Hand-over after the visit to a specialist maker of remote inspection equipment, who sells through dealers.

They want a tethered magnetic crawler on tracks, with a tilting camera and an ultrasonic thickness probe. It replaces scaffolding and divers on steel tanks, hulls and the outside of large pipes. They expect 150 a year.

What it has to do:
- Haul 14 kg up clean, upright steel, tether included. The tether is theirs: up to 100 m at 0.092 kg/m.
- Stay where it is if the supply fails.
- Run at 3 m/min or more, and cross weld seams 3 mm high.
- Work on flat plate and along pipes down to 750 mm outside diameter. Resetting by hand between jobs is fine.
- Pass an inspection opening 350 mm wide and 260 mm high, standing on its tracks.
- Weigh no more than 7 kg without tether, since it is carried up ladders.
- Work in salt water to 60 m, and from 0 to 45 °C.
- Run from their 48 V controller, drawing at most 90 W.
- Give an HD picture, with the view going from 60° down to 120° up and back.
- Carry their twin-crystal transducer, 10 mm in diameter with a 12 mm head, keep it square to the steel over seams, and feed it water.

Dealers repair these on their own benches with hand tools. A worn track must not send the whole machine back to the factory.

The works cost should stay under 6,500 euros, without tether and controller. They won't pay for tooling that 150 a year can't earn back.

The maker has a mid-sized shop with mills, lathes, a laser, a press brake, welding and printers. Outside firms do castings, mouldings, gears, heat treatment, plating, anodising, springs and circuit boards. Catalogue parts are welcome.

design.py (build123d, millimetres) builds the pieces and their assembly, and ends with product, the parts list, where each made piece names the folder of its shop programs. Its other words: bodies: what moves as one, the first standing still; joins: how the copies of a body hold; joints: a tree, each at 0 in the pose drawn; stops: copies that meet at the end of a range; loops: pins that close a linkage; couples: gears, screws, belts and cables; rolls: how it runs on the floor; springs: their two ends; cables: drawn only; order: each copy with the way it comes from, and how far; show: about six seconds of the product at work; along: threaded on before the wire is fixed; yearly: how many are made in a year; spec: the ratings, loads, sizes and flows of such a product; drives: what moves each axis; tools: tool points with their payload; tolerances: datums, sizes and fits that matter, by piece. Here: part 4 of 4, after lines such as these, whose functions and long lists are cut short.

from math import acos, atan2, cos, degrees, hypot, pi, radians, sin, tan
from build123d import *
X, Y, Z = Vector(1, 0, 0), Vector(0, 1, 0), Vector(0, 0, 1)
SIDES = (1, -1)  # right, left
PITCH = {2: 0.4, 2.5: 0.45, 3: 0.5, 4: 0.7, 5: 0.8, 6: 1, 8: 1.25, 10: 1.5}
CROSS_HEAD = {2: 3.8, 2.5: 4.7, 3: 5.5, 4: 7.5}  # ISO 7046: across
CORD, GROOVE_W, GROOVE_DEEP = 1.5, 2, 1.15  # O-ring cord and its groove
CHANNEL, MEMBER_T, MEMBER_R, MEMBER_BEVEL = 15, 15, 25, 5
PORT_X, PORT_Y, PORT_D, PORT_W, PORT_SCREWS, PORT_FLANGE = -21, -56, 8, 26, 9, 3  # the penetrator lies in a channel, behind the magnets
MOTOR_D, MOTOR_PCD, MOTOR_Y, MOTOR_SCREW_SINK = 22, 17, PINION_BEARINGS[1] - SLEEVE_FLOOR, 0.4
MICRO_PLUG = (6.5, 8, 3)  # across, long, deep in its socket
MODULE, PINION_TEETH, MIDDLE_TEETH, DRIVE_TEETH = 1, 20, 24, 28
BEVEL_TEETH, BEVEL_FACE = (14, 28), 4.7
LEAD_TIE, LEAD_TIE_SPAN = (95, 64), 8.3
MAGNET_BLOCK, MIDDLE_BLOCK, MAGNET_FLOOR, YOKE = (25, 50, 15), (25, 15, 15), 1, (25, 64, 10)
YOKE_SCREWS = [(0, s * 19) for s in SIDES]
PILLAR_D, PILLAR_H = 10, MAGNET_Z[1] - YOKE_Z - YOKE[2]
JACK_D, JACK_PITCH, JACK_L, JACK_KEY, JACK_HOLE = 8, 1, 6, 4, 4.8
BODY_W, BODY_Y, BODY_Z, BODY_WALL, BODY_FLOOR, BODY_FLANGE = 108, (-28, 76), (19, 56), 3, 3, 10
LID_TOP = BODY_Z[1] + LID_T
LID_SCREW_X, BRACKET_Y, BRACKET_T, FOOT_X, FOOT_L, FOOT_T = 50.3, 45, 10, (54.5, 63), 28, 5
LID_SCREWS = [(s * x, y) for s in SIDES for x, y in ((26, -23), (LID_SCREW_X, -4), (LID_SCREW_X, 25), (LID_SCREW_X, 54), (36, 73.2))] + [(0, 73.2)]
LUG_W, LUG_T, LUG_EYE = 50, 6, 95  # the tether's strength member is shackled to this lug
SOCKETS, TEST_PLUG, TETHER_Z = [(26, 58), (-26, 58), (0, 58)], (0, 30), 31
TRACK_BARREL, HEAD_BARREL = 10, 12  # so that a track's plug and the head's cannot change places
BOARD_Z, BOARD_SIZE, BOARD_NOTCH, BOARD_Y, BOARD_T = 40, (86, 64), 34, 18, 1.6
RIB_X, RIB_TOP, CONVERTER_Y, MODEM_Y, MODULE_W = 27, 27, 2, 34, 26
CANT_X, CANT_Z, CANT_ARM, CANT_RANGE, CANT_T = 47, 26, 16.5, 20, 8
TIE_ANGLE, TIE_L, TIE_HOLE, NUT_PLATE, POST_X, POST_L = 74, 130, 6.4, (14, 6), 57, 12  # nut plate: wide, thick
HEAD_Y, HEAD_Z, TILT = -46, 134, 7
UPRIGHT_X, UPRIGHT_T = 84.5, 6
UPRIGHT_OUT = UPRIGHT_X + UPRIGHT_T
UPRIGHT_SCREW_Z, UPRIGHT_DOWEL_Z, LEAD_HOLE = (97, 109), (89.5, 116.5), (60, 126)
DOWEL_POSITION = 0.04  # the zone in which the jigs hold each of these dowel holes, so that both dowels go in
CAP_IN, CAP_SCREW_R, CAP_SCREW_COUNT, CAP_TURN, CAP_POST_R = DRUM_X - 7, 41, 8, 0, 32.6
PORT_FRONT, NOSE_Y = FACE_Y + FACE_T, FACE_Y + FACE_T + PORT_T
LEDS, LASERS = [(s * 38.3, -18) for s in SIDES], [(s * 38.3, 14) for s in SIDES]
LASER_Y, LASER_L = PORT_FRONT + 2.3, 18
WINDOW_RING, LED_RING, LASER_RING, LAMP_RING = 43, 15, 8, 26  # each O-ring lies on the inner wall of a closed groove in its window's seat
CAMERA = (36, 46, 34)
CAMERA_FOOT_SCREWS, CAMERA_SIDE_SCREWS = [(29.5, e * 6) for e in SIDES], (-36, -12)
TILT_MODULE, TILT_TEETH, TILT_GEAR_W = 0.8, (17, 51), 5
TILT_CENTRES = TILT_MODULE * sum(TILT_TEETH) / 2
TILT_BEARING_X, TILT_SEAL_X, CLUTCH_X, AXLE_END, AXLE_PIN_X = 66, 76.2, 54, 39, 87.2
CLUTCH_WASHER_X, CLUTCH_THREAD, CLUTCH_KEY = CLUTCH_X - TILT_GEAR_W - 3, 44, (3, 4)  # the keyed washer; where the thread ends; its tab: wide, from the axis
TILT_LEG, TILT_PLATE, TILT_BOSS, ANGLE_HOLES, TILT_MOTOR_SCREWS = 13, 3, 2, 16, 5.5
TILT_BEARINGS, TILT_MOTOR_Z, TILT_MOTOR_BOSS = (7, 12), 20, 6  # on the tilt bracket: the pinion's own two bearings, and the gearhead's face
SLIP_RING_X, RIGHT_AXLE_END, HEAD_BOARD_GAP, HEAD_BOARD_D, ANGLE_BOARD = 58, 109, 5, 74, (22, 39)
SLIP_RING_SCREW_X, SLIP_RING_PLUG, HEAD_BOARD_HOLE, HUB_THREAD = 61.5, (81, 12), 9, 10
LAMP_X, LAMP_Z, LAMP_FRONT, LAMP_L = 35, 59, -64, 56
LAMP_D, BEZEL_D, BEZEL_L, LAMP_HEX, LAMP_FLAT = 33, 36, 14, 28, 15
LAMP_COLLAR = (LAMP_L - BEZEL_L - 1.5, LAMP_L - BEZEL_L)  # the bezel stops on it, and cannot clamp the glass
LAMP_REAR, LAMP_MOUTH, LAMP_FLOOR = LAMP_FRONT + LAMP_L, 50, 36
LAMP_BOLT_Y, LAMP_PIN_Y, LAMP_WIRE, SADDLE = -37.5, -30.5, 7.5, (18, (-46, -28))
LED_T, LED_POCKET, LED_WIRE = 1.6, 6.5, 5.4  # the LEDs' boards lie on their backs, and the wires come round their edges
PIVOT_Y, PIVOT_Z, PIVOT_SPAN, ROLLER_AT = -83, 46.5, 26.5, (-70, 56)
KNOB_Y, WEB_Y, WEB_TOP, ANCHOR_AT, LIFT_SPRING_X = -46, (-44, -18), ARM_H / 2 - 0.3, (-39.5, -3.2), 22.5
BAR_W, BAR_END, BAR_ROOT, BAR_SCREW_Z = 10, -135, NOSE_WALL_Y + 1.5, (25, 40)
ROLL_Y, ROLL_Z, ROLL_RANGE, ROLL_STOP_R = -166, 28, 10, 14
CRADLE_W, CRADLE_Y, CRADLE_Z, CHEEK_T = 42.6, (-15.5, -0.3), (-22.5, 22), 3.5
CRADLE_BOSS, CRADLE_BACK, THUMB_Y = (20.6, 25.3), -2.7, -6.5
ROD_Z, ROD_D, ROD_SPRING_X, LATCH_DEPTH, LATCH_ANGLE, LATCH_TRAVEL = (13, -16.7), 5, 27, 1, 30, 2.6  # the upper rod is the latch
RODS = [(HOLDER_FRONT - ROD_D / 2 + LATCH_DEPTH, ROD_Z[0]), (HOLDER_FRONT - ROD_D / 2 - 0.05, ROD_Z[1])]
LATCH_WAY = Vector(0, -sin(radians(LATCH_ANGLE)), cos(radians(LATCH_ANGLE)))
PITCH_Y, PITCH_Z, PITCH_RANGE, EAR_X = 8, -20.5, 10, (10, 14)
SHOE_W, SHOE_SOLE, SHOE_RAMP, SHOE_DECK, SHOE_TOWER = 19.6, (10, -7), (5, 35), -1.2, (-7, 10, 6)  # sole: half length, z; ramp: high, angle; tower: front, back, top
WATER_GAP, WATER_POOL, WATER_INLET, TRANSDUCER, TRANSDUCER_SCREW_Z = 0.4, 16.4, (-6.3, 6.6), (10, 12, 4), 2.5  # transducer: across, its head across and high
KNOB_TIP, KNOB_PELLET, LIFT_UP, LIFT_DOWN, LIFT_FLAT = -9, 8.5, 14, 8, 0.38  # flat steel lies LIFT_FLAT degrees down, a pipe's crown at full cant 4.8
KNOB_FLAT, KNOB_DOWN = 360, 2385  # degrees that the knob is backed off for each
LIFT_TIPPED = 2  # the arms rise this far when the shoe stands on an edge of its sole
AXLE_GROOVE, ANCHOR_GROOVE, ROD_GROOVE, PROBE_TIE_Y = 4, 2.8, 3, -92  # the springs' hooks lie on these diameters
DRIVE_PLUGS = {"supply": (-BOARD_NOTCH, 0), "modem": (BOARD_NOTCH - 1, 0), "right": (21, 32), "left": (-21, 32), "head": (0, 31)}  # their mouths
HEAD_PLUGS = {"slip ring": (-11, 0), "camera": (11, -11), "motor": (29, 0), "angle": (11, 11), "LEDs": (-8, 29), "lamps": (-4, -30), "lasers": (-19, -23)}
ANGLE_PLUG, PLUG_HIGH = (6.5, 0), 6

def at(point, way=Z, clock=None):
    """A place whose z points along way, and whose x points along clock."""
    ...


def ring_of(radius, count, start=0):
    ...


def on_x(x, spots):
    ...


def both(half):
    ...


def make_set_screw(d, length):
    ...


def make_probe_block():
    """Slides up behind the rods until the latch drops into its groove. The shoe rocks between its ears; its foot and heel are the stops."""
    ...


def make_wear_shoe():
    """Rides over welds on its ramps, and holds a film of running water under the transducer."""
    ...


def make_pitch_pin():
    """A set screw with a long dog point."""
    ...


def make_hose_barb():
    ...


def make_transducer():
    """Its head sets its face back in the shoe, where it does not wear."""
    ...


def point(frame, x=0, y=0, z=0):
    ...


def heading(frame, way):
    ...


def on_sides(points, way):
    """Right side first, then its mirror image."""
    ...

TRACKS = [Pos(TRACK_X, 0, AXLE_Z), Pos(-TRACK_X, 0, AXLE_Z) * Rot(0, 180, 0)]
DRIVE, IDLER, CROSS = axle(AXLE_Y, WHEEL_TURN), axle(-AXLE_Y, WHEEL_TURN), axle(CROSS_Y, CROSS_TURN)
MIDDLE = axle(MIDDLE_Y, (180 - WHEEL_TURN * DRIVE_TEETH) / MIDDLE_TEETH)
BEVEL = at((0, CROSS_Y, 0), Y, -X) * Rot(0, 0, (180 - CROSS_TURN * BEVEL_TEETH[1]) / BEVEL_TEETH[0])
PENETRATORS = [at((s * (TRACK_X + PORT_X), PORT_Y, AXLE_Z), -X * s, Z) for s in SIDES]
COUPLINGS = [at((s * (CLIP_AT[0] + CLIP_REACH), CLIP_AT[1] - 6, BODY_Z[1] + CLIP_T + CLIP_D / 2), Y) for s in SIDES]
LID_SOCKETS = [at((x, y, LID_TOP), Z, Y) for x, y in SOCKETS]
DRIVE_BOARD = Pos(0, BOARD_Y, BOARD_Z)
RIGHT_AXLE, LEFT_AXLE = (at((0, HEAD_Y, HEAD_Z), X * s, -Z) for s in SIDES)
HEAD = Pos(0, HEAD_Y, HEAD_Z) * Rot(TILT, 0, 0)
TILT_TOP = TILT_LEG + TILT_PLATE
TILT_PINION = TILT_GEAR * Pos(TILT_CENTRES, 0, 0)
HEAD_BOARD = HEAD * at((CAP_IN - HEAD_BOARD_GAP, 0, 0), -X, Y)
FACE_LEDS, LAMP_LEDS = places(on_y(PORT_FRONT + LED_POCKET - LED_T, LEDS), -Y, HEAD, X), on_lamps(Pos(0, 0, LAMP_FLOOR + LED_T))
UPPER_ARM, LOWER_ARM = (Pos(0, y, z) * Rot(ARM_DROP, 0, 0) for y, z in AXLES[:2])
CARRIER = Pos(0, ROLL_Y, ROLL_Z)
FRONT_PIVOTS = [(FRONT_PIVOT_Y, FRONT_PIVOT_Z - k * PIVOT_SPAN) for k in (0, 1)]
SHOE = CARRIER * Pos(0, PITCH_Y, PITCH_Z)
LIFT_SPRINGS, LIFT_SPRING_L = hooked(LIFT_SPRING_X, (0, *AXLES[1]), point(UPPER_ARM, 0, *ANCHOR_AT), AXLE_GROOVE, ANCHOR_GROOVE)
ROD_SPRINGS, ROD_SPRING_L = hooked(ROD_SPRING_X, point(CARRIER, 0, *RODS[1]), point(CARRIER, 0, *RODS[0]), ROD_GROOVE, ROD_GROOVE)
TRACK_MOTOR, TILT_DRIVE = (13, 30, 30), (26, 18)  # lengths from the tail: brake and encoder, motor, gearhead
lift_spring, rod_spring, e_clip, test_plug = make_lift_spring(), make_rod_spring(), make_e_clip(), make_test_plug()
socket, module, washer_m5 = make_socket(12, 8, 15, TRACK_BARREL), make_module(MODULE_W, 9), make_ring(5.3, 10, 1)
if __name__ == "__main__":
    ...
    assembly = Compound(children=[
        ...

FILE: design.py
        *[CARRIER * p * washer_m5 for p in on_sides(on_x(CRADLE_W / 2, RODS), X)],  # Rod washer
        *[CARRIER * at((s * (CRADLE_W / 2 + 1.15), y, z), X * s, Y) * e_clip for s in SIDES for y, z in RODS],  # Rod clip
        *[p * rod_spring for p in ROD_SPRINGS],  # Rod spring
        CARRIER * make_probe_block(),  # Probe block-1
        *[CARRIER * p * make_pitch_pin() for p in on_sides([(EAR_X[0] + 4.25, PITCH_Y, PITCH_Z)], X)],  # Pitch pin
        SHOE * make_wear_shoe(),  # Wear shoe-1
        SHOE * Pos(*WATER_INLET, SHOE_TOWER[2]) * make_hose_barb(),  # Hose barb-1
        SHOE * at((0, TRANSDUCER[0] / 2 + 5, TRANSDUCER_SCREW_Z), Y) * make_set_screw(3, 5),  # Transducer screw-1
        SHOE * make_transducer(),  # Transducer-1
    ])


# ================================================================ product
ALUMINIUM, STAINLESS, GEAR_STEEL, ACETAL = "aluminium 6061-T6", "stainless steel 316", "case-hardening steel 16MnCr5", "acetal (POM)"
BUSH_PLASTIC = "filled PPS with solid lubricant"
GREY, DARK, BLACK = "#8d8b83 anodised aluminium", "#66625a anodised aluminium", "#1d1d1f anodised aluminium"
NAMES = ("right", "left")
TRACK_GEARMOTOR = "planetary gear motor 22 mm, 24 V 20 W, 172:1, 63 rpm, 1.7 N m rated, 2.5 N m peak, with spring-applied brake 0.02 N m and encoder"
TILT_GEARMOTOR = "planetary gear motor 16 mm, 24 V 2 W, 370:1, 15 rpm, 0.3 N m, shaft with two flats"
CAMERA_UNIT, SLIP_RING = "HD zoom camera block 10x with video encoder, 12 V 4 W", "capsule slip ring 12.4 mm, 8 ways, 2 A"
NEEDLE_BEARING, PINION_BEARING = "drawn cup needle bearing HK0808, 8 x 12 x 8", "deep groove ball bearing 697-ZZ C3, 7 x 17 x 5"  # both of its rings are pressed, so it has the larger play


def made(material, finish, *names):
    return {name: {"folder": name.lower().replace(" ", "_"), "material": material, "finish": finish} for name in names}


def bought(name, finish, *names, **facts):
    return {piece: {"bought": name, "finish": finish, **facts} for piece in names}


def steel(name, *names, **facts):
    return bought(name, "stainless steel", *names, **facts)


def o_ring(bore, *names):
    return bought(f"ORING {bore}x{CORD}", "black rubber", *names, material="rubber NBR")


def bush(name, piece, grams):
    return bought(f"{name}, plastic, under-water grade", "dark grey plastic", piece, material=BUSH_PLASTIC, grams=grams)


def thread(male, d, start, end, pitch=None):
    return {"male": male, "d": d, "pitch": pitch or PITCH[d], "from": start, "to": end}


def along_z(male, d, start, end, pitch=None):
    return thread(male, d, (0, 0, start), (0, 0, end), pitch)


def cross_screw(d, length, *names):
    return steel(f"countersunk cross-recess screw ISO 7046 M{d}x{length}, A4", *names, material=STAINLESS, threads=[along_z(True, d, (d - CROSS_HEAD[d]) / 2, -length)])


def face_threads(d, spots):
    return [thread(False, d, (x, y, 0), (x, y, -4.5)) for x, y in spots]


def copies(name, count, first=1):
    return [f"{name}-{k}" for k in range(first, first + count)]


def own(k, name, count=1):
    """The copies of side k: 0 is the right, 1 the left."""
    return copies(name, count, k * count + 1)


def owns(k, *names):
    return [copy for name in names for copy in (own(k, *name) if isinstance(name, tuple) else own(k, name))]


def ones(*names):
    return [f"{name}-1" for name in names]


def arm_bushes(k):
    """0 is the upper arm, 1 the lower; right and left by turns."""
    return owns(k, ("Rear arm bush", 2), ("Front arm bush", 2))


def put(names, way=None, travel=None, **how):
    return {"put": [names] if isinstance(names, str) else names, **({"from": tuple(way), "travel": travel} if way else {}), **how}


def group(name, way, travel, *steps):
    return [{"group": name, "steps": list(steps)}, put("@" + name, way, travel)]


def rings(name, *numbers):
    return [f"{name} bearing {ring}-{n}" for n in numbers for ring in ("inner", "outer")]


def hinge(name, on, moves, place, way, **facts):
    return {"name": name, "type": "hinge", "on": on, "moves": moves, "at": tuple(place), "axis": tuple(way), **facts}


def cable(d, finish, *through):
    return {"d": d, "finish": finish, "through": [[body, tuple(p), tuple(way)] for body, p, way in through]}


def run(body, frame, *stations):
    """A cable's stations on one body, as (x, y, z, way) in a frame."""
    return [(body, point(frame, x, y, z), heading(frame, Vector(way).normalized())) for x, y, z, way in stations]


pieces = {
    **made(ALUMINIUM, DARK, "Chassis", "Lid", "Nose frame", "Cant bracket", "Upright bracket", "Upright", "Handle", "Right rail", "Left rail", "Lamp body", "Lamp bezel", "Lamp saddle"),
    **made(ALUMINIUM, GREY, "Side plate", "Clamp pad", "Head housing", "End cap", "Faceplate", "Port plate", "Camera bracket", "Tilt bracket", "Cable post", "Motor sleeve", "Yoke pillar"),
    **made(ALUMINIUM, BLACK, "Track housing", "Outer member", "Gear member", "Gear cover", "Motor plug", "Seal carrier", "Sprocket", "Riser", "Right magnet spacer", "Left magnet spacer",
           "Tilt gear", "Upper arm", "Lower arm", "Right pivot block", "Left pivot block", "Stop bar"),
    **made(STAINLESS, "stainless steel", "Drive shaft", "Idler axle", "Left axle", "Right axle"),
    **made(ALUMINIUM, "#d8d8d6 anodised aluminium", "Head knob"),
    **made(STAINLESS, "stainless steel", "Height knob", "Thumb screw", "Pivot axle", "Spring axle", "Pivot sleeve", "Spring anchor", "Cross rod", "Back plate", "Cradle", "Nut plate"),
    **made(GEAR_STEEL, "steel", "Cross shaft", "Middle gear", "Drive gear"),
    **made("brass C360", "brass", "Tilt pinion"),
    **made("mild steel S235", "zinc steel", "Yoke"),
    **made(ACETAL, "#d9cfb2 plastic", "Magnet housing"),
    **made(ACETAL, "#cfc4b4 plastic", "Probe block"),
    **made(ACETAL, "black plastic", "Idler", "Cable roller", "Wear shoe"),
    **made("HDPE", "black plastic", "Slide strip"),  # the ultra-high molecular weight grade, on which the belt's facing slides at about 0.12
    **made("stainless steel 304", "stainless steel", "Lift spring", "Rod spring", "Clutch washer"),
    **made("FR4", "green plastic", "Drive board", "Head board", "Angle board"),
    **steel("ISO4762 M3x8", "Plug screw", "Penetrator screw", "Camera bracket screw"),
    **steel("ISO4762 M3x10", "Lid screw", "End cap screw"),
    **steel("ISO4762 M3x16", "Member screw", "Magnet housing screw"),
    **steel("ISO4762 M3x20", "Tilt bracket screw"),
    **steel("ISO4762 M4x6", "Level screw"),
    **steel("ISO4762 M4x8", "Clip screw"),
    **steel("ISO4762 M4x10", "Rail screw"),
    **steel("ISO4762 M4x12", "Handle screw", "Upright screw", "Foot screw"),
    **steel("ISO4762 M4x16", "Bracket screw", "Nose screw"),
    **steel("ISO4762 M4x20", "Pad screw"),
    **steel("ISO4762 M4x25", "Tension screw, thread lock", "Spacer screw"),
    **steel("ISO4762 M5x12", "Yoke screw"),
    **steel("ISO4762 M5x16", "Stop bar screw"),
    **steel("ISO4762 M5x35", "Outer riser screw"),
    **steel(f"ISO4762 M6x{TIE_L}", "Cant clamp screw"),
    **steel("ISO10642 M3x8", "Strip screw"),
    **steel("ISO10642 M4x16", "Back plate screw"),
    **steel("ISO10642 M5x40", "Inner riser screw"),
    **steel("ISO7380 M3x6", "Roll screw, thread lock"),
    **steel("ISO7380 M3x8", "Cover screw"),
    **steel("ISO7380 M4x25", "Pivot screw, thread lock"),
    **steel("ISO7045 M2.5x6", "Angle board screw", "Camera screw"),
    **steel("ISO7045 M3x6", "Module screw", "Drive board screw"),
    **steel("ISO7045 M3x12", "Head board screw"),
    **steel("ISO4017 M4x25", "Back plate bolt"),
    **steel("hollow lock screw M8 x 1 x 6, hexagon 4 through, A4", "Jack screw", material=STAINLESS, threads=[along_z(True, JACK_D, 0, -JACK_L, JACK_PITCH)]),
    **steel("ISO4026 M3x2", "Slip ring screw, thread lock"),
    **steel("ISO4026 M3x5", "Transducer screw"),
    **cross_screw(2, 6, "Tilt motor screw, thread lock"),
    **cross_screw(2.5, 6, "Track motor screw, thread lock"),
    **cross_screw(2.5, 8, "Carrier screw, thread lock"),
    **cross_screw(3, 16, "Small face screw"),
    **cross_screw(4, 16, "Face screw"),
    **steel("ISO4035 M8", "Post nut"),
    **steel("ISO4035 M10x0.75", "Clutch nut, thread lock"),
    **bought("hexagon nut M16 x 1.5, white glass-filled nylon", "white plastic", "Axle nut", material="PA6-GF30", threads=[along_z(False, 16, 0, 14.8, 1.5)]),
    **bought("connector back nut M12 x 1, 15 across, 3 high", "nickel", "Socket nut", material="brass C360", threads=[along_z(False, 12, 0, 3, 1)]),
    **steel("large washer ISO7093 M4, 12 x 1, A4", "Pivot washer", material=STAINLESS),
    **steel("ISO7089 M5", "Rod washer"),
    **steel("shim ring DIN 988, 4 x 8 x 0.5, A4", "Level shim", material=STAINLESS),
    **steel("heavy washer DIN 7349 M6, 17 x 3, A4", "Cant washer", material=STAINLESS),
    **steel("ISO7089 M16", "Axle washer"),
    **steel("large washer ISO7093 M3, 9 x 0.8, A4", "Roll washer", material=STAINLESS),
    **steel("DIN6799 4", "Axle clip", "Rod clip"),
    **steel("dog-point set screw ISO 4028 M3x6 with locking patch, A4", "Pitch pin", material=STAINLESS, threads=[along_z(True, 3, 0, -4.25)]),
    **steel("ISO2338 3x6", "Roll stop"),
    **steel("ISO2338 3x8", "Axle pin"),
    **steel("ISO2338 3x14", "Bevel pin", "Lamp pin"),
    **steel("vented cap screw M5 x 25, bore 2.2, A4", "Lamp bolt", material=STAINLESS, threads=[along_z(True, 5, 0, -25)]),
    **steel("ISO2338 4x10", "Track dowel"),
    **steel("ISO2338 4x12", "Foot dowel", "Upright dowel"),
    **steel("ISO2338 6x20", "Cant pin"),
    # All rolling bearings are of chrome steel and run behind seals; what runs wet has plastic bushes on 316 shafts.
    **bought("BEARING 686", "steel", "Tail bearing inner", "Tail bearing outer"),
    **bought("BEARING 608", "steel", "Cross bearing inner", "Cross bearing outer"),
    **bought("BEARING 6900", "steel", "Pinion bearing inner", "Pinion bearing outer"),
    **bought("BEARING 6800", "steel", "Drive bearing inner", "Drive bearing outer"),
    **bought("BEARING 6803", "steel", "Tilt bearing inner", "Tilt bearing outer"),
    **bought(PINION_BEARING, "steel", "Tilt pinion bearing inner", material="bearing steel 100Cr6", grams=1.4),
    **bought(PINION_BEARING, "steel", "Tilt pinion bearing outer", material="bearing steel 100Cr6", grams=3.9),
    **bought(NEEDLE_BEARING, "steel", "Middle bearing outer", material="case-hardened sheet steel", grams=1.49),
    **bought(NEEDLE_BEARING, "steel", "Middle bearing inner", material="bearing steel 100Cr6 needles in a steel cage", grams=1.22),
    **bought("cylindrical roller DIN 5402, 8 x 14, hardened and ground", "steel", "Middle pin", material="bearing steel 100Cr6"),
    **bush("flanged plain bush 8 x 10 x 10, flange 15", "Idler bush", 0.62),
    **bush("flanged plain bush 10 x 12 x 7, flange 18", "Sprocket bush", 0.62),
    **bush("flanged plain bush 6 x 8 x 4, flange 12", "Roll bush", 0.25),
    **bush("plain sleeve bush 5 x 7 x 15", "Rear arm bush", 0.45),
    **bush("plain sleeve bush 6 x 8 x 15", "Front arm bush", 0.53),
    **bought("cleated timing belt T10, 29 wide, endless, 560 long, 56 teeth, aramid cords, nylon-faced teeth, 1400 N", "#8f8d8a rubber", "Belt", material="rubber NBR", flexible=True),
    **steel("MAGNET 6x2.5", "Sensor magnet"),
    **bought("parallel key DIN6885 B 3 x 3 x 6, steel C45", "steel", "Gear key", material="steel C45"),
    **steel("parallel key DIN6885 B 3 x 3 x 10, A4", "Sprocket key", material=STAINLESS),
    **bought("shaft circlip DIN 471 10 x 1, groove 9.6 x 1.1", "blackened steel", "Circlip", material="spring steel", flexible=True),
    **bought("disc spring DIN 2093 B, 20 x 10.2 x 0.8, 748 N", "blackened steel", "Disc spring", material="spring steel", flexible=True),
    **bought("friction washer 10.2 x 20 x 1, phenolic", "brown plastic", "Friction washer", material="phenolic laminate"),
    **bought("aluminium round spacer M3 x 5, plain, outside 6", "aluminium", "Board spacer", material=ALUMINIUM),
    **bought("rotary shaft seal 12 x 22 x 7, pressure type, nbr", "black rubber", "Drive seal", material="rubber NBR", grams=4.1),
    **bought("rotary shaft seal 20 x 35 x 7, pressure type, nbr", "black rubber", "Tilt seal", material="rubber NBR", grams=9),
    **o_ring(5, "Saddle O-ring"), **o_ring(LASER_RING, "Laser O-ring"), **o_ring(PORT_D, "Port O-ring"), **o_ring(11.7, "Shaft O-ring"), **o_ring(LED_RING, "LED O-ring"), **o_ring(23.5, "Plug O-ring"),
    **o_ring(LAMP_RING, "Lamp O-ring"), **o_ring(31.5, "Chamber O-ring"), **o_ring(32, "Carrier O-ring"), **o_ring(WINDOW_RING, "Window O-ring"), **o_ring(73.3, "Cap O-ring"),
    **bought("O-ring 61 x 1.5, NBR 70, laid in its groove", "black rubber", "Cover O-ring", material="rubber NBR"),
    **bought("O-ring 91 x 1.5, NBR 70, laid in its groove", "black rubber", "Face O-ring", material="rubber NBR"),
    **bought("O-ring 107 x 1.5, NBR 70, laid in its groove", "black rubber", "Lid O-ring", material="rubber NBR"),
    **bought("split rubber grommet for an 8.4 mm hole, bore 6, 6 mm panel", "black rubber", "Grommet", material="rubber EPDM"),
    **bought("rubber grommet for a 9 mm hole, bore 6, 1.6 mm panel", "black rubber", "Rotor grommet", material="rubber EPDM"),
    **bought("nylon P-clip 10 mm, 10 wide, M4, black", "black plastic", "Coupling clip", material="PA6", flexible=True),
    **bought("marine epoxy potting compound", "black plastic", "Magnet potting", material="epoxy resin"),
    **bought("cable tie 2.5 x 100, nylon, 80 N", "white plastic", "Cable tie", "Lead tie", "Probe tie", material="PA6", flexible=True),
    **bought("thread locking pellet 3 x 3, polyurethane rubber", "red rubber", "Knob pellet", material="TPU"),
    **steel("seal screw M6 x 5 with captive O-ring, A4", "Lid test plug", "Head test plug", "Track test plug", material=STAINLESS, threads=[along_z(True, 6, 0, -5)]),
    **bought("potted flange penetrator, anodised aluminium, spigot 8, 8 cores, 3 A", "black plastic", "Penetrator", grams=5),
    **bought("keyed micro plug 6.5 mm, 8 pins, 60 V 2 A", "black plastic", "Motor connector", grams=0.5),
    **steel("sealed bulkhead socket M12 x 1 with O-ring, M10 coupling, 8 pins, 60 V 3 A", "Lid socket", grams=10, threads=[along_z(True, 12, 0, -8, 1), along_z(True, TRACK_BARREL, 4, 12, 0.75)]),
    **steel("sealed bulkhead socket M12 x 1 with O-ring, M12 coupling, 8 pins, 60 V 3 A", "Head socket", grams=11, threads=[along_z(True, 12, 0, -8, 1), along_z(True, HEAD_BARREL, 4, 12, 1)]),
    **steel("sealed bulkhead socket M10 x 0.75 with O-ring 10 x 1, M12 coupling, 8 pins, 60 V 3 A", "Hub socket", grams=10, threads=[along_z(True, HUB_THREAD, 0, -8, 0.75), along_z(True, HEAD_BARREL, 4, 12, 1)]),
    **bought("keyed micro plug and socket 6.5 mm, 8 pins, 60 V 2 A", "black plastic", "Slip ring connector", grams=0.8),
    **bought("sealed in-line twin coaxial socket, push-pull", "nickel", "Probe socket", grams=8),
    **bought("in-line quick coupling for 4 mm tube, acetal", "white plastic", "Water coupling", material=ACETAL),
    **steel("hose barb M3 for 4 x 2.5 tube, A4", "Hose barb", material=STAINLESS, threads=[along_z(True, 3, 0, -3.5)]),
    **steel("sealed bulkhead socket M16 x 1.5 with O-ring, 4 pins, 100 V 6 A", "Tether socket", grams=24, threads=[along_z(True, 16, 0, -10, 1.5), along_z(True, 14, 4, 12, 1)]),
    **bought("sealed angled cable plug, 8 pins, 60 V 3 A", "black plastic", "Track plug", grams=8, threads=[along_z(False, TRACK_BARREL, 4.3, 12, 0.75)]),
    **bought("sealed cable plug, 8 pins, 60 V 3 A", "black plastic", "Head plug", grams=8, threads=[along_z(False, HEAD_BARREL, 4.3, 12, 1)]),
    **steel("sealed cable plug with locking sleeve, 8 pins, 60 V 3 A", "Hub plug", grams=22, threads=[along_z(False, HEAD_BARREL, 4.3, 12, 1)]),
    **bought("sealed tether plug with bend boot, 4 pins, 100 V 6 A", "black plastic", "Tether plug", grams=50, threads=[along_z(False, 14, 4.3, 12, 1)]),
    **bought("potted DC converter on an aluminium baseplate, 36 to 75 V in, 24 V 100 W out, constant-current limit, with thermal paste", "black plastic", "Converter", grams=32),
    **bought("power-line modem module 48 V 2 W, with video pair and serial port", "black plastic", "Modem", grams=20),
    **bought(TRACK_GEARMOTOR, "steel", "Track motor", grams=135, threads=face_threads(2.5, ring_of(MOTOR_PCD / 2, 3))),
    **bought(TRACK_GEARMOTOR, "steel", "Track motor shaft", grams=5),
    **bought(TILT_GEARMOTOR, "steel", "Tilt motor", grams=40, threads=face_threads(2, [(0, e * TILT_MOTOR_SCREWS) for e in SIDES])),
    **bought(TILT_GEARMOTOR, "steel", "Tilt motor shaft", grams=1),
    **bought("bevel pinion module 1, 14 teeth, hardened, ground hub 10 x 12, D bore 6 x 5.5", "steel", "Bevel pinion", material=GEAR_STEEL),
    **bought("bevel wheel module 1, 28 teeth, hardened, bore 8, pin hole 3", "steel", "Bevel wheel", material=GEAR_STEEL),
    **bought("neodymium block magnet N52, 50 x 25 x 15, nickel and epoxy coated", "nickel", "Magnet", grams=140),
    **bought("neodymium block magnet N52, 25 x 15 x 15, nickel and epoxy coated", "nickel", "Middle magnet", grams=42),
    **bought(SLIP_RING, "black plastic", "Slip ring case", grams=6), **bought(SLIP_RING, "black plastic", "Slip ring rotor", grams=2),
    **bought(CAMERA_UNIT, "#1c2440 plastic", "Camera", grams=105,
             threads=[thread(False, 2.5, (s * CAMERA[0] / 2, y - NOSE_Y, 0), (s * (CAMERA[0] / 2 - 4), y - NOSE_Y, 0)) for s in SIDES for y in CAMERA_SIDE_SCREWS]),
    **bought(CAMERA_UNIT, "#8a6a58 plastic", "Camera lens", grams=2),
    **bought("toughened glass disc 49 x 4", "clear", "Camera window", material="glass"),
    **bought("toughened glass disc 21 x 2", "clear", "LED window", material="glass"),
    **bought("toughened glass disc 14 x 2", "clear", "Laser window", material="glass"),
    **bought("toughened plano-convex glass lens 31, rim 3", "clear", "Lamp lens", material="glass"),
    **bought("white power LED 3 V 1 W on a notched 12 mm metal board", "yellow plastic", "Face LED", grams=0.8),
    **bought("white power LED 3 V 1.5 W on a 20 mm star board", "yellow plastic", "Lamp LED", grams=1.6),
    **bought("flood reflector 13 mm, metallised", "chrome", "LED reflector", material="PC"),
    **bought("spot reflector 24 mm, metallised", "chrome", "Lamp reflector", material="PC"),
    **bought("line laser module 6 x 18, 3.3 V 30 mA, 635 nm, class 2", "brass", "Laser", grams=3),
    **steel("twin-crystal ultrasonic transducer 5 MHz, 10 mm", "Transducer", grams=9),
}
PLANNED_THREADS = {"Left axle": [along_z(True, 10, AXLE_END, CLUTCH_THREAD, 0.75), along_z(True, 10, UPRIGHT_OUT + 2, UPRIGHT_OUT + 10, 1)],
                   "Head knob": [along_z(False, 10, 0, 11.5, 1)],
                   "Yoke pillar": [along_z(True, 6, -8, -1.8), along_z(False, 5, PILLAR_H - 11, PILLAR_H)], "Yoke": [thread(False, 6, (x, y, YOKE[2]), (x, y, 0)) for x, y in YOKE_SCREWS],
                   "Lamp body": [along_z(True, LAMP_D, LAMP_COLLAR[1] + 2, LAMP_MOUTH, 1)], "Lamp bezel": [along_z(False, LAMP_D, 0, 6.5, 1)],
                   "Height knob": [along_z(True, 6, 0, 17.5)], "Upper arm": [thread(False, 6, (0, KNOB_Y, WEB_TOP), (0, KNOB_Y, 0))],
                   "Thumb screw": [along_z(True, 4, 0, 8.6)], "Cradle": [thread(False, 4, (0, THUMB_Y, CRADLE_BOSS[1]), (0, THUMB_Y, CRADLE_Z[1] - 1.5))]}
for name, threads in PLANNED_THREADS.items():
    pieces[name]["threads"] = threads

bodies = {
    "chassis": ["Chassis-1"],
    "head": [*ones("Head housing", "Rotor grommet", "Tilt bracket", "Tilt motor", "Angle board", "Head board", "Port plate", "Face O-ring", "Faceplate", "Camera window", "Window O-ring",
                   "Camera", "Camera lens", "Slip ring rotor"),
             *[copy for name in ("End cap", "Head test plug", "Cap O-ring", "Tilt seal", "Tilt bearing outer", "Tilt pinion bearing outer", "Tilt motor screw, thread lock", "Angle board screw", "Small face screw", "LED window", "LED O-ring", "LED reflector",
                                 "Face LED", "Laser window", "Laser O-ring", "Laser", "Camera bracket", "Lamp saddle", "Lamp pin", "Lamp bolt", "Lamp body", "Lamp LED", "Lamp reflector", "Lamp O-ring", "Lamp lens", "Lamp bezel")
               for copy in copies(name, 2)],
             *[copy for name in ("Tilt bracket screw", "Board spacer", "Head board screw") for copy in copies(name, 3)],
             *[copy for name in ("Camera bracket screw", "Camera screw", "Saddle O-ring") for copy in copies(name, 4)],
             *copies("Face screw", 8), *copies("End cap screw", 2 * CAP_SCREW_COUNT)],
    "tilt pinion": [*ones("Tilt pinion", "Tilt motor shaft"), *copies("Tilt pinion bearing inner", 2)],
    "upper arm": ["Upper arm-1", *copies("Spring anchor", 2), *arm_bushes(0)],
    "height knob": ones("Height knob", "Knob pellet"),
    "lower arm": ["Lower arm-1", *arm_bushes(1)],
    "carrier": [*ones("Back plate", "Right pivot block", "Left pivot block", "Roll bush"), *copies("Back plate bolt", 2), *copies("Back plate screw", 2),
                *[copy for name in ("Pivot sleeve", "Pivot washer", "Pivot screw, thread lock") for copy in copies(name, 4)]],
    "cradle": [*ones("Cradle", "Roll stop", "Roll washer", "Roll screw, thread lock", "Thumb screw", "Probe block"), "Cross rod-2", *copies("Rod washer", 4)[1::2], *copies("Rod clip", 4)[1::2],
               *copies("Rod spring", 2), *copies("Pitch pin", 2)],
    "latch": ["Cross rod-1", *copies("Rod washer", 4)[::2], *copies("Rod clip", 4)[::2]],
    "transducer": ones("Wear shoe", "Transducer", "Transducer screw", "Hose barb"),
    "cable roller": ["Cable roller-1"],
}
# The tilt gear slips at about 1.4 N m between its friction washers; here it belongs to the chassis
# The drive and tilt bearings slide on their shafts and lie between shoulders. Glue is epoxy, heat-conducting under the LEDs.
joins = [*[[pin, "Chassis-1", "press"] for pin in copies("Cant pin", 4) + copies("Foot dowel", 2)],
         ["Axle pin-1", "Left axle-1", "press"], ["Sensor magnet-1", "Left axle-1", "glue"], ["Slip ring rotor-1", "Rotor grommet-1", "press"],
         ["Probe socket-1", "Coupling clip-1", "clamp"], ["Water coupling-1", "Coupling clip-2", "clamp"], ["Probe tie-1", "Stop bar-1", "tie"],
         ["Cable tie-1", "Axle nut-1", "tie"], ["Knob pellet-1", "Height knob-1", "press"], ["Roll bush-1", "Back plate-1", "press"], ["Roll stop-1", "Cradle-1", "press"],
         *[[copy, arm, "press"] for k, arm in enumerate(ones("Upper arm", "Lower arm")) for copy in arm_bushes(k)],
         *[[copy, seat, "press"] for ring, seat in (("inner", "Tilt pinion-1"), ("outer", "Tilt bracket-1")) for copy in copies(f"Tilt pinion bearing {ring}", 2)]]

joints = [
    hinge("tilt", "chassis", "head", point(HEAD), X, range=[-150, 75]),  # endless without the lamps; with them the controller keeps to this range
    hinge("tilt pinion", "head", "tilt pinion", point(TILT_PINION), X),
    hinge("probe lift", "chassis", "upper arm", point(UPPER_ARM), -X, range=[-LIFT_DOWN, LIFT_UP], after={"height knob": KNOB_DOWN}, lifted=True),  # most of its downward range lies below flat steel
    {"name": "height knob", "type": "screw", "on": "upper arm", "moves": "height knob", "at": point(UPPER_ARM, 0, KNOB_Y), "axis": heading(UPPER_ARM, Z), "pitch": PITCH[6], "range": [0, 16 * 360], "comes_out": True,
     "holds_by": ["Knob pellet-1", "Upper arm-1"]},
    hinge("lower arm", "chassis", "lower arm", point(LOWER_ARM), -X),
    hinge("carrier", "upper arm", "carrier", (0, *FRONT_PIVOTS[0]), X),
    hinge("probe roll", "carrier", "cradle", point(CARRIER), Y, range=both(ROLL_RANGE), holds_by="load", after={"probe lift": LIFT_TIPPED}),
    hinge("probe pitch", "cradle", "transducer", point(SHOE), X, range=both(PITCH_RANGE), holds_by="load", after={"probe lift": LIFT_TIPPED}),
    {"name": "probe latch", "type": "turn-slide", "on": "cradle", "moves": "latch", "at": point(CARRIER, 0, *RODS[0]), "axis": tuple(LATCH_WAY), "about": tuple(X),
     "range": {"slide": [0, LATCH_TRAVEL], "turn": [-180, 180]}},  # the rod rolls in its slots; lifted by its ends, it frees the probe block
    hinge("cable roller", "chassis", "cable roller", (0, *ROLLER_AT), X),
]
stops = [{"joint": "probe lift", "at": -LIFT_DOWN, "between": ["Height knob-1", "Stop bar-1"]}, {"joint": "probe lift", "at": LIFT_UP, "between": ["Lower arm-1", "Stop bar-1"]},
         *[{"joint": "probe roll", "at": end, "between": ["Roll stop-1", "Back plate-1"]} for end in both(ROLL_RANGE)],
         *[{"joint": "probe pitch", "at": end, "between": ["Wear shoe-1", "Probe block-1"]} for end in both(PITCH_RANGE)],
         {"joint": "probe latch.slide", "at": 0, "between": ["Cross rod-1", "Probe block-1"]}, {"joint": "probe latch.slide", "at": LATCH_TRAVEL, "between": ["Cross rod-1", "Cradle-1"]}]
couples = [{"follows": "tilt pinion", "drive": "tilt", "ratio": TILT_TEETH[1] / TILT_TEETH[0], "between": ["Tilt pinion-1", "Tilt gear-1"]}]
drives = [{"joint": "tilt", "by": ["Tilt motor-1", "Tilt motor shaft-1"], "rated": 0.8, "peak": 1.2, "speed": 30}]
springs = [{"copy": f"{name}-{k + 1}", "from": [start, point(place)], "to": [end, point(place, z=length)]}
           for name, start, end, spots, length in (("Lift spring", "chassis", "upper arm", LIFT_SPRINGS, LIFT_SPRING_L), ("Rod spring", "cradle", "latch", ROD_SPRINGS, ROD_SPRING_L)) for k, place in enumerate(spots)]

for k, (name, s, track) in enumerate(zip(NAMES, SIDES, TRACKS)):
    side, hand = f"{name} side", name.capitalize()
    bodies |= {
        side: [*ones(f"{hand} rail", f"{hand} magnet spacer"),
               *owns(k, "Side plate", "Clamp pad", "Pad screw", "Level screw", "Level shim", "Lead tie", "Handle", "Magnet housing", "Magnet potting", "Middle magnet", "Yoke", "Track housing", "Outer member", "Gear member", "Gear cover", "Cover O-ring",
                     "Chamber O-ring", "Slide strip", "Motor sleeve", "Track motor", "Motor connector", "Motor plug", "Plug O-ring", "Cross bearing outer", "Tail bearing outer", "Middle pin", "Middle bearing inner",
                     "Drive bearing outer", "Sprocket bush", "Seal carrier", "Carrier O-ring", "Drive seal", "Idler axle", "Belt", "Penetrator", "Track test plug",
                     *[(piece, 2) for piece in ("Cant bracket", "Handle screw", "Outer riser screw", "Inner riser screw", "Magnet", "Yoke pillar", "Yoke screw", "Magnet housing screw", "Plug screw",
                                                "Port O-ring", "Penetrator screw", "Pinion bearing outer", "Shaft O-ring", "Tension screw, thread lock")],
                     *[(piece, 3) for piece in ("Bracket screw", "Rail screw", "Jack screw", "Spacer screw", "Track dowel", "Track motor screw, thread lock", "Carrier screw, thread lock")],
                     ("Riser", 4), ("Strip screw", 4), ("Member screw", 8), ("Cover screw", 8))],
        f"{name} sprocket": owns(k, "Sprocket", "Drive shaft", "Drive gear", "Gear key", "Sprocket key", "Circlip", "Drive bearing inner"),
        f"{name} idler": owns(k, "Idler", ("Idler bush", 2)),
        f"{name} middle gear": owns(k, "Middle gear", "Middle bearing outer"),
        f"{name} cross shaft": owns(k, "Cross shaft", "Bevel wheel", "Bevel pin", "Cross bearing inner", "Tail bearing inner"),
        f"{name} bevel pinion": owns(k, "Bevel pinion", "Track motor shaft", ("Pinion bearing inner", 2)),
    }
    joints += [hinge(f"{name} cant", "chassis", side, (s * CANT_X, 0, CANT_Z), Y * s, range=[0, CANT_RANGE], lifted=True, holds_by=[own(k, "Cant washer")[0], own(k, "Cant bracket", 2)[1]]),
               hinge(f"{name} track", side, f"{name} sprocket", point(track * DRIVE), X),
               *[hinge(f"{name} {body}", side, f"{name} {body}", point(track * place), X) for body, place in (("idler", IDLER), ("middle gear", MIDDLE), ("cross shaft", CROSS))],
               hinge(f"{name} bevel pinion", side, f"{name} bevel pinion", point(track * BEVEL), Y * s)]
    stops += [{"joint": f"{name} cant", "at": end, "between": [own(k, "Cant bracket", 2)[0], own(k, "Cant clamp screw")[0]]} for end in (0, CANT_RANGE)]
    couples += [{"follows": f"{name} idler", "drive": f"{name} track", "between": owns(k, "Idler", "Sprocket"), "belt": own(k, "Belt")[0]},
                {"follows": f"{name} middle gear", "drive": f"{name} track", "ratio": -DRIVE_TEETH / MIDDLE_TEETH, "between": owns(k, "Middle gear", "Drive gear")},
                {"follows": f"{name} cross shaft", "drive": f"{name} middle gear", "ratio": -MIDDLE_TEETH / PINION_TEETH, "between": owns(k, "Cross shaft", "Middle gear")},
                {"follows": f"{name} bevel pinion", "drive": f"{name} cross shaft", "ratio": -BEVEL_TEETH[1] / BEVEL_TEETH[0], "between": owns(k, "Bevel pinion", "Bevel wheel")}]
    drives += [{"joint": f"{name} track", "by": owns(k, "Track motor", "Track motor shaft"), "rated": 4.4, "peak": 6.4, "speed": 135, "brake": True}]
    for part, count, seat, how in (("Magnet", 2, "Yoke", "glue"), ("Middle magnet", 1, "Yoke", "glue"), ("Magnet potting", 1, "Yoke", "glue"), ("Upright dowel", 2, "Upright", "press"), ("Lead tie", 1, "Side plate", "tie"), ("Motor connector", 1, "Track motor", "press"), ("Track dowel", 3, "Track housing", "press"), ("Drive seal", 1, "Seal carrier", "press"), ("Bevel pin", 1, "Bevel wheel", "press"),
                                   ("Cross bearing outer", 1, "Gear member", "press"), ("Tail bearing outer", 1, "Track housing", "press"), ("Middle pin", 1, "Gear member", "glue"),
                                   ("Bevel pin", 1, "Cross shaft", "press"), ("Middle bearing outer", 1, "Middle gear", "press"), ("Pinion bearing inner", 2, "Bevel pinion", "press"),
                                   ("Idler bush", 2, "Idler", "press"), ("Drive bearing outer", 1, "Gear member", "press"), ("Sprocket bush", 1, "Outer member", "press"),
                                   ("Tilt bearing outer", 1, "End cap", "press"), ("Tilt seal", 1, "End cap", "press"), ("Lamp LED", 1, "Lamp body", "glue"), ("Lamp pin", 1, "Lamp saddle", "press")):
        joins += [[copy, own(k, seat)[0], how] for copy in own(k, part, count)]
    joins += [[own(k, part)[0], seat, how] for part, seat, how in (("Face LED", "Port plate-1", "glue"), ("Laser", "Port plate-1", "glue"), ("Spring anchor", "Upper arm-1", "press"))]


def side_steps(k):
    """A track module and a magnet module, joined by their side plate."""
    name, hand, out = NAMES[k], NAMES[k].capitalize(), X * SIDES[k]
    one = lambda piece: own(k, piece)
    radial = lambda place: Vector(heading(TRACKS[k] * place, X))
    port_rings, bushes = own(k, "Port O-ring", 2), own(k, "Idler bush", 2)
    pinion = group(f"{name} pinion", Y, 20, put(one("Bevel pinion")), put(rings("Pinion", 2 * k + 1), -Y, 15), put(rings("Pinion", 2 * k + 2), -Y, 10))
    motor = group(f"{name} motor", -Y, 115, put(one("Motor sleeve")), put(owns(k, "Track motor", "Track motor shaft"), -Y, 105), put(own(k, "Track motor screw, thread lock", 3), Y, 25), *pinion)
    seals = group(f"{name} seals", out, 10, put(one("Seal carrier")), put(own(k, "Shaft O-ring", 2), out, 20), put(one("Drive seal"), out, 10))
    middle = group(f"{name} middle gear", -out, 14, put(one("Middle gear")), put(rings("Middle", k + 1), -out, 10))
    gears = group(f"{name} gears", -out, 45, put(one("Gear member")), put(rings("Cross", k + 1), out, 10), put(rings("Drive", k + 1), out, 8), put(one("Middle pin"), -out, 12), put(one("Carrier O-ring") + port_rings[:1], out, 5),
                  *seals, put(own(k, "Carrier screw, thread lock", 3), -out, 20), put(one("Cross shaft"), -out, 45), put(one("Bevel wheel"), out, 30), put(one("Bevel pin"), radial(CROSS), 25),
                  put(one("Drive shaft"), out, 35), put(one("Gear key"), path=[tuple(radial(DRIVE) * 1.9), tuple(-out * 15)]), put(one("Drive gear"), -out, 15), put(one("Circlip"), -out, 8),
                  *middle)
    idler_set = group(f"{name} idler", out, 50, put(one("Idler")), put(bushes[0], out, 12), put(bushes[1], -out, 12), put(one("Idler axle"), out, 45))
    member = group(f"{name} outer member", out, 15, put(one("Outer member")), put(one("Sprocket bush"), -out, 10))
    dowels, member_screws = own(k, "Track dowel", 3), own(k, "Member screw", 8)
    magnets = group(f"{name} magnets", -Z, 10, put(one("Yoke")), put(one("Middle magnet"), -Z, 10), put(own(k, "Magnet", 2), -Z, 18), put(own(k, "Yoke pillar", 2), Z, 10), put(one("Magnet housing"), -Z, 55),
                    put(one("Magnet potting"), in_place="poured"), put(f"{hand} magnet spacer-1", Z, 10), put(own(k, "Jack screw", 3), Z, 8),
                    put(own(k, "Yoke screw", 2), Z, 30), put(own(k, "Magnet housing screw", 2), Z, 32))
    plate = group(f"{name} plate", Z, 15, put(one("Side plate")), put(one("Handle"), Z, 10), put(own(k, "Handle screw", 2), -Z, 15), put(f"{hand} rail-1", Z, 10),
                  put(one("Level shim"), -Z, 5), put(own(k, "Rail screw", 3) + one("Level screw"), -Z, 15), *magnets, put(own(k, "Spacer screw", 3), Z, 28))
    return [*group(f"{name} side", out, 50, put(one("Track housing")), put(dowels[:2], out, 10), put(dowels[2:], -out, 10), put(rings("Tail", k + 1), -out, 32), *motor, put(one("Chamber O-ring"), -out, 5),
                   *gears, put(member_screws[4:], -out, 25),
                   put(port_rings[1], -out, 10), put(one("Penetrator"), -out, 20), put(own(k, "Penetrator screw", 2), -out, 18), put(one("Motor connector"), -Y, 22),
                   *group(f"{name} plug", -Y, 15, put(one("Motor plug")), put(one("Plug O-ring"), Y, 10)), put(own(k, "Plug screw", 2), -Y, 12), put(one("Slide strip"), -Z, 12), put(own(k, "Strip screw", 4), -Z, 12),
                   put(one("Cover O-ring"), -out, 5), put(one("Gear cover"), -out, 6), put(own(k, "Cover screw", 8), -out, 12), put(one("Sprocket key"), radial(DRIVE), 8),
                   put(one("Sprocket"), out, 40), *idler_set, put(one("Belt"), out, 45), *member, put(member_screws[:4], out, 25), put(own(k, "Tension screw, thread lock", 2), -Y, 35),
                   put(one("Track test plug"), -out, 8), put(own(k, "Riser", 4), Z, 10), *plate, put(owns(k, ("Outer riser screw", 2), ("Inner riser screw", 2)), Z, 45)),
            put(one("Clamp pad"), Z, 10), put(owns(k, "Pad screw", ("Bracket screw", 3)), Z, 25), put(one("Lead tie"), in_place="tied")]


def head_steps():
    ahead, above = Vector(heading(HEAD, -Y)), Vector(heading(HEAD, Z))
    cap = lambda k, out: [put(own(k, "End cap")), put(own(k, "Cap O-ring"), -out, 8), put(rings("Tilt", k + 1), out, 20), put(own(k, "Tilt seal"), out, 10)]
    hub = group("hub", X, 42, put("Right axle-1"), put("Hub socket-1", X, 12), put("Slip ring connector-1", -X, 38), put(ones("Slip ring case", "Slip ring rotor"), -X, 25),
                put("Slip ring screw, thread lock-1", -Z, 5))
    right = group("right cap", X, 25, *cap(0, X), *hub, put(copies("Board spacer", 3), -X, 5), *group("head board", -X, 10, put("Head board-1"), put("Rotor grommet-1", -X, 6)), put(copies("Head board screw", 3), -X, 15))
    pinion = group("tilt pinion", -X, 20, put("Tilt pinion-1"), put(rings("Tilt pinion", 1), X, 12), put(rings("Tilt pinion", 2), X, 8))
    drive = group("tilt drive", X, 25, put("Tilt bracket-1"), put(ones("Tilt motor", "Tilt motor shaft"), X, 20), put(copies("Tilt motor screw, thread lock", 2), -X, 20), *pinion,
                  put("Angle board-1", X, 5), put(copies("Angle board screw", 2), X, 10))
    left = group("left cap", -X, 76, *cap(1, -X), put("Left axle-1", -X, 48), put("Axle pin-1", -Z, 10), put("Sensor magnet-1", X, 5),
                 *[put(copy, X, 16) for copy in ("Friction washer-1", "Tilt gear-1", "Friction washer-2", "Clutch washer-1", "Disc spring-1", "Clutch nut, thread lock-1")], *drive, put(copies("Tilt bracket screw", 3), X, 25))
    camera = group("camera", -ahead, 15, put(ones("Camera", "Camera lens")), *[step for k, s in enumerate(SIDES) for step in (put(own(k, "Camera bracket"), X * s, 10), put(own(k, "Camera screw", 2), X * s, 10))])
    optics = group("optics", ahead, 58, put("Port plate-1"), put(copies("Face LED", 2), ahead, 10), put(copies("Laser", 2), -ahead, 10), *camera, put(copies("Camera bracket screw", 4), -ahead, 12),
                   put(copies("LED reflector", 2), ahead, 10), put(["Window O-ring-1", *copies("LED O-ring", 2), *copies("Laser O-ring", 2)], ahead, 8),
                   put(["Camera window-1", *copies("LED window", 2), *copies("Laser window", 2)], ahead, 8))
    lamps = [step for k, name in enumerate(NAMES) for step in (
        *group(f"{name} saddle", above, 8, put(own(k, "Lamp saddle")), put(own(k, "Lamp pin"), above, 15), put(own(k, "Saddle O-ring", 2)[0], -above, 5), put(own(k, "Saddle O-ring", 2)[1], above, 5)),
        put(own(k, "Lamp body"), above, 10), put(own(k, "Lamp bolt"), path=[tuple(-above * 28), tuple(ahead * 25)]),
        *[put(own(k, piece), ahead, 20) for piece in ("Lamp LED", "Lamp reflector", "Lamp O-ring", "Lamp lens", "Lamp bezel")])]
    return group("head", Z, 70, put("Head housing-1"), *lamps, *right, put(own(0, "End cap screw", 8), X, 15), *left, put(own(1, "End cap screw", 8), -X, 15), put("Face O-ring-1", ahead, 5), *optics,
                 put("Faceplate-1", ahead, 5), put(copies("Face screw", 8) + copies("Small face screw", 2), ahead, 25), put(copies("Head test plug", 2), -above, 8),
                 put("Upright-1", X, 40), put("Axle washer-1", X, 34), put("Axle nut-1", X, 30), put("Cable tie-1", in_place="tied"),
                 put("Upright-2", -X, 20), put("Head knob-1", -X, 15), put("Cable post-1", -X, 15), put("Post nut-1", X, 10))


def probe_steps():
    sideways = lambda name, count, travel: [put(own(k, name, count), X * s, travel) for k, s in enumerate(SIDES)]
    bushes = lambda k: [put(arm_bushes(k)[n::2], X * s, 16) for n, s in enumerate(SIDES)]
    shoe = group("shoe", Y, 30, put("Wear shoe-1"), put("Hose barb-1", Z, 6), put("Transducer-1", Z, 15), put("Transducer screw-1", Y, 8))
    holder = group("probe", -Z, 45, put("Probe block-1"), *shoe, *sideways("Pitch pin", 1, 8))
    cradle = group("cradle", -Y, 30, put("Cradle-1"), put("Roll stop-1", Y, 8))
    latch = [put(copies("Cross rod", 2), X, 55), *sideways("Rod washer", 2, 12), put(copies("Rod clip", 4), -Y, 10), put(copies("Rod spring", 2), -Y, 10), put("Thumb screw-1", Z, 14)]
    return [*group("nose", -Y, 10, put("Nose frame-1"), put("Stop bar-1", -Y, 5), put(copies("Stop bar screw", 2), Y, 25)), put(copies("Nose screw", 4), -Y, 22),
            *group("upper arm", -Y, 50, put("Upper arm-1"), *bushes(0), *[put(own(k, "Spring anchor"), path=[(-14 * s, 0, 0), (0, 0, -10)]) for k, s in enumerate(SIDES)],
                   *group("knob", heading(UPPER_ARM, Z), 18, put("Height knob-1"), put("Knob pellet-1", X, 5))),
            *group("lower arm", -Y, 20, put("Lower arm-1"), *bushes(1)), put("Cable roller-1", Z, 20), put([*copies("Pivot axle", 2), "Spring axle-1"], X, 120), put(copies("Axle clip", 6), -Z, 10), put(copies("Lift spring", 2), path=[(0, -3, -6.5), (0, 26, -28)]),
            *group("carrier", -Y, 40, put("Back plate-1"), put(ones("Right pivot block", "Left pivot block"), Y, 10), put(copies("Back plate bolt", 2) + copies("Back plate screw", 2), -Y, 20),
                   put("Roll bush-1", -Y, 6), *cradle, put("Roll washer-1", Y, 15), put("Roll screw, thread lock-1", Y, 20), *holder, *latch),
            *sideways("Pivot sleeve", 2, 18), *sideways("Pivot washer", 2, 5), *sideways("Pivot screw, thread lock", 2, 28), put("Probe tie-1", in_place="tied")]


order = [put("Chassis-1"), put(ones("Converter", "Modem"), Z, 35), put(copies("Module screw", 4), Z, 35), put("Tether socket-1", Y, 15), put("Drive board-1", Z, 20), put(copies("Drive board screw", 4), Z, 22),
         put("Lid O-ring-1", Z, 5), *group("lid", Z, 10, put("Lid-1"), put([*copies("Lid socket", 2), *ones("Head socket", "Lid test plug")], Z, 12), put(copies("Socket nut", 3), -Z, 8)),
         put(copies("Lid screw", len(LID_SCREWS)), Z, 15), put(copies("Foot dowel", 2), Z, 10), put(copies("Upright bracket", 2), Z, 10), put(copies("Foot screw", 4), Z, 20),
         put(["Cant pin-1", "Cant pin-3"], -Y, 12), put(["Cant pin-2", "Cant pin-4"], Y, 12), put(["Cant bracket-1", "Cant bracket-3"], -Y, 12),
         put(["Cant bracket-2", "Cant bracket-4"], Y, 12), put(copies("Nut plate", 2), -Y, 8), put(copies("Cant washer", 2), Y, 5), put(copies("Cant clamp screw", 2), Y, TIE_L + 5),
         *probe_steps(), *side_steps(0), *side_steps(1), *head_steps(), *[put(own(k, piece, 2), X * s, 15) for piece in ("Upright dowel", "Upright screw") for k, s in enumerate(SIDES)],
         *[step for k, piece in enumerate(("Probe socket", "Water coupling")) for step in group(piece.lower(), Z, 10, put(own(k, "Coupling clip")), put(f"{piece}-1", Y, 15))], put(copies("Clip screw", 2), Z, 12),
         put([*copies("Track plug", 2), "Head plug-1"], Z, 12), put("Hub plug-1", X, 15), put("Grommet-1", X, 10), put("Tether plug-1", Y, 15)]

# Supply and signals
#   48 V 2.5 A from the controller's isolated, fused supply, over 100 m of 2 x 1.5 mm2 (42 V at the far end): tether socket -> modem (data rides on the pair) -> converter. The controller's latching stop button cuts it.
#   24 V 4 A from the converter: drive board J1, behind a fuse. Without it the brakes close; the board's watchdog also stops the drives when the link is silent.
#   Each supply that leaves the hull has a resettable fuse of its own on the drive board: the head's 1.1 A, each brake's 0.2 A, each encoder's 0.1 A. The bridges limit the motors' leads.
#   3.3 V 0.1 A from the drive board's converter: its controller and both encoders.
#   Track motors (24 V, 0.9 A rated, limited to 1.36 A): a DRV8871 each, on timer 1; brakes (24 V 0.1 A): a MOSFET each; encoders: timers 2 and 3. J2 and J3 -> lid sockets -> track leads -> penetrators -> motor connectors.
#   Head (24 V 0.7 A, RS-485 biased on the drive board, video pair): drive board J4 -> head socket -> head lead -> hub socket -> slip ring connector -> slip ring -> head board J1.
#   On the head board: tilt motor (24 V 0.15 A): DRV8871; camera: 12 V 0.35 A converter; face LEDs (0.35 A) and lamps (0.5 A): a constant-current converter each pair; lasers and angle sensor (I2C): 3.3 V.
#   The transducer's twin coaxial lead and its water hose (0.1 l/min) end in couplings on the tether's lug; the flaw detector's lead and the pump's hose come along the tether.
WIRE, LEAD_SKIN = "red plastic", "black rubber"
WORLD, PLUG_Z = Pos(), BOARD_Z + BOARD_T + 2.5


def from_head_board(plug, d, *stations):
    u, v = HEAD_PLUGS[plug]
    return cable(d, WIRE, *run("head", HEAD_BOARD, (u, v, BOARD_T + PLUG_HIGH, Z)), *run("head", HEAD, *stations))


def twin(lead, apart):
    """The two wires of a pair, side by side."""
    return [{**lead, "finish": finish, "through": [[body, tuple(Vector(p) + Vector(apart) * s * 0.55 * lead["d"]), way] for body, p, way in lead["through"]]}
            for s, finish in zip(SIDES, (lead["finish"], LEAD_SKIN))]


def to_pads(pair, led, *tail):
    """Leads the two wires of a pair round the rim of an LED's board, one to each pad."""
    return [{**wire, "through": wire["through"] + [list(station) for station in run("head", led, *[(s * x, y, z, (s * u, v, w)) for x, y, z, (u, v, w) in tail])]} for s, wire in zip(SIDES, pair)]


def to_coupling(k):
    """The way of the probe's lead or hose: beside the stop bar, under the roller and over the lid."""
    s, x = SIDES[k], BAR_W / 2 + 2.3
    return [*run("chassis", WORLD, (s * x, -120, 29.5, Y), (s * x, PROBE_TIE_Y, 30.5, (0, 1, 0.1)), (s * 8.5, -77, 34, (0, 1, 0.4)), (s * 10, -64, 42.5, (0, 1, 0.8)), (s * 10, -52, 55, (0, 1, 1)),
                 (s * 10, -32, 62.3, Y), (s * 12.5, 56, 62.3, Y)), *run("chassis", COUPLINGS[k], (0, 0, 0, Z))]


ABOVE = heading(HEAD, Z)
cables = [
    *twin(cable(1.8, WIRE, *run("chassis", WORLD, (0, BODY_Y[1] - 6, TETHER_Z, -Y), (0, MODEM_Y + 13, 32, -Y))), X),
    *twin(cable(1.8, WIRE, *run("chassis", WORLD, (0, MODEM_Y - 13, 32, -Y), (0, CONVERTER_Y + 13, 32, -Y))), X),
    *twin(cable(1.8, WIRE, *run("chassis", WORLD, (-23, 12, 31.5, -X), (-34, 14, 31.5, (-1, 0.3, 0)), (-40.5, 16, 38, Z), (-BOARD_NOTCH, BOARD_Y, PLUG_Z, X), (7 - BOARD_NOTCH, BOARD_Y, PLUG_Z, X))), Y),
    cable(1.6, WIRE, *run("chassis", WORLD, (23, 24, 31.5, X), (34, 22, 31.5, (1, -0.3, 0)), (40.5, 20, 38, Z), (DRIVE_PLUGS["modem"][0], BOARD_Y, PLUG_Z, -X))),
    *[cable(2.4, WIRE, *run("chassis", DRIVE_BOARD, (*DRIVE_PLUGS[plug], BOARD_T + 2.5, Y)), *run("chassis", lid_socket, (0, 0, -7, Z), (0, 0, -4, Z)))
      for plug, lid_socket in zip(("right", "left", "head"), LID_SOCKETS)],
    cable(6, LEAD_SKIN, *run("chassis", WORLD, (0, SOCKETS[2][1], LID_TOP + 26, Z), (0, 58, 100, Z), (26, *LEAD_HOLE, X), (UPRIGHT_X - 5, *LEAD_HOLE, X), (96, *LEAD_HOLE, X), (144, 40, 140, (1, -1.4, 0.1)),
                             (152, 8, 139, (0, -1, -0.15)), (149, -26, HEAD_Z, (-0.15, -1, 0)), (RIGHT_AXLE_END + 20, HEAD_Y, HEAD_Z, -X))),
    *[cable(3, WIRE, *run("chassis", RIGHT_AXLE, (0, 0, start, -Z), (0, 0, end, -Z))) for start, end in ((RIGHT_AXLE_END - 4, sum(SLIP_RING_PLUG)), (SLIP_RING_PLUG[0], SLIP_RING_X + 18))],
    from_head_board("slip ring", 1.8, (35.5, -5.5, 0, Y), (41.4, 0, 0, X), (SLIP_RING_X - 11.5, 0, 0, X)),
    from_head_board("camera", 2, (20, 11, 11, -X), (12, 3, 11, -Y)),
    from_head_board("motor", 2, (sum(TILT_DRIVE) - CAP_IN + TILT_MOTOR_Z, TILT_CENTRES, 0, -X)),
    from_head_board("angle", 1.6, (0, 11, -5, -X), (TILT_TOP + TILT_BOSS + BOARD_T + PLUG_HIGH - CAP_IN, ANGLE_PLUG[0], 0, -X)),
    *[wire for led, way in zip(FACE_LEDS, ([(33, -16, -27, -Y), (37, -33, -19, -Y)], [(-25, -14, -28, -X), (-36, -28, -21, -Y), (-37.5, -35, -19, -Y)]))
      for wire in to_pads(twin(from_head_board("LEDs", 0.8, *way), X), led, (LED_WIRE, 0, -4.5, Z), (LED_WIRE, 0, -1, Z), (4.6, 2.2, 0.4, (-0.6, 1, 0)))],
    *twin(from_head_board("lasers", 0.8, (36, -25, 19, (0, -1, -0.6)), (LASERS[0][0], LASER_Y + LASER_L, LASERS[0][1], -Y)), ABOVE),
    *twin(from_head_board("lasers", 0.8, (-22, -19, 23, -X), (-31, -25, 19, (-1, -1, -0.6)), (LASERS[1][0], LASER_Y + LASER_L, LASERS[1][1], -Y)), ABOVE),
    *[wire for s, led, way in zip(SIDES, LAMP_LEDS, ([(32, -14, 28, -Y)], [(-18, -6, 29, -X), (-30, -18, 25, (-0.3, -1, -0.4))]))
      for wire in to_pads(twin(from_head_board("lamps", 0.9, *way, (s * LAMP_X, LAMP_BOLT_Y + 3.2, 16.8, -Y), (s * LAMP_X, LAMP_BOLT_Y, 20, Z), (s * LAMP_X, LAMP_BOLT_Y, 49.8, Z)), X),
                          led, (0.5, -LAMP_WIRE, -5.8, Z), (0.5, -9, -0.8, Z), (2, -5.8, 0.45, (0.4, 1, 0)))],
    *twin(cable(1.8, LEAD_SKIN, *run("transducer", SHOE, (0, TRANSDUCER[1] / 2, SHOE_TOWER[2] + TRANSDUCER[2] / 2, Y)), *run("carrier", CARRIER, (9.5, 26, -7, (0.4, 1, 0.6))), *to_coupling(0)), X),
    cable(4, "black plastic", *run("transducer", SHOE, (*WATER_INLET, SHOE_TOWER[2] + 7, Z)), *run("carrier", CARRIER, (-10.3, 25, 2.5, Y)), *to_coupling(1)),
]
for name, s, lid_socket, track, penetrator in zip(NAMES, SIDES, LID_SOCKETS, TRACKS, PENETRATORS):
    cables += [cable(4.5, LEAD_SKIN, *run("chassis", lid_socket, (14, 0, 19, X)), *run("chassis", WORLD, (s * 28, 86, 79, (s * 0.3, 1, 0))),
                     *run(f"{name} side", WORLD, (s * 66, 112, 72, (s, 0, -0.2)), (s * LEAD_TIE[0], 80, 72.5, -Y), (s * LEAD_TIE[0], LEAD_TIE[1], 72.5, -Y), (s * LEAD_TIE[0], -16, 66, -Y), (s * 96, -36, 67, (s * 0.1, -1, 0))),
                     *run(f"{name} side", penetrator, (19, 0, 5, -X), (12, 0, 5, -X))),
               cable(3, WIRE, *run(f"{name} side", track, (2 - CHANNEL, PORT_Y, 0, X), (-7, -60, 0, (0.3, -1, 0)), (-3.5, -64.5, 0, X), (0, MOTOR_Y - sum(TRACK_MOTOR) + MICRO_PLUG[2] - MICRO_PLUG[1], 0, Y)))]

product = {
    "name": "Tethered magnetic inspection crawler",
    "yearly": 150,
    "pieces": pieces, "bodies": bodies, "joins": joins, "joints": joints, "stops": stops, "couples": couples, "drives": drives, "springs": springs, "cables": cables, "order": order,
    "tolerances": {"Upright": {"features": [{"at": (BRACKET_Y, z, UPRIGHT_T / 2), "position": DOWEL_POSITION} for z in UPRIGHT_DOWEL_Z]},
                   "Upright bracket": {"features": [{"at": (UPRIGHT_X - 3, 0, z), "position": DOWEL_POSITION} for z in UPRIGHT_DOWEL_Z]}},
    "loops": [{"between": ["lower arm", "carrier"], "at": (0, *FRONT_PIVOTS[1]), "axis": tuple(X)}],
    "rolls": {"along": tuple(-Y), "wheels": [[f"{name} track", f"Sprocket-{k + 1}"] for k, name in enumerate(NAMES)]},
    "tools": [{"on": "Chassis-1", "at": (0, LUG_EYE - 6, BODY_Z[1]), "payload_kg": 14}],
    "show": [{"light": True, "seconds": 0.3}, {"move": {"height knob": KNOB_FLAT}, "seconds": 0.5}, {"move": {"probe lift": -LIFT_FLAT, "tilt": 25}, "seconds": 0.7},
             {"move": {"roll": 120}, "seconds": 2, "steady": True}, {"move": {"tilt": -110, "probe lift": LIFT_UP, "probe roll": 8}, "seconds": 1.5},
             {"move": {"tilt": 0, "probe lift": 0, "probe roll": 0, "roll": 0}, "seconds": 2}],
    "spec": {"size": [310, None, None], "grams": 6950, "volts": 48, "watts": 90, "ip": 68, "depth_m": 60, "celsius": [0, 45], "use": "vehicle, outdoor, wet, salt water",
             "flows": [{"of": "water", "bar": 0.2, "in": point(SHOE, *WATER_INLET, SHOE_TOWER[2] + 6), "out": point(SHOE, *WATER_INLET, SHOE_SOLE[1] + 1), "bore": 1.2}]},  # the probe's couplant, which runs off under the shoe
}
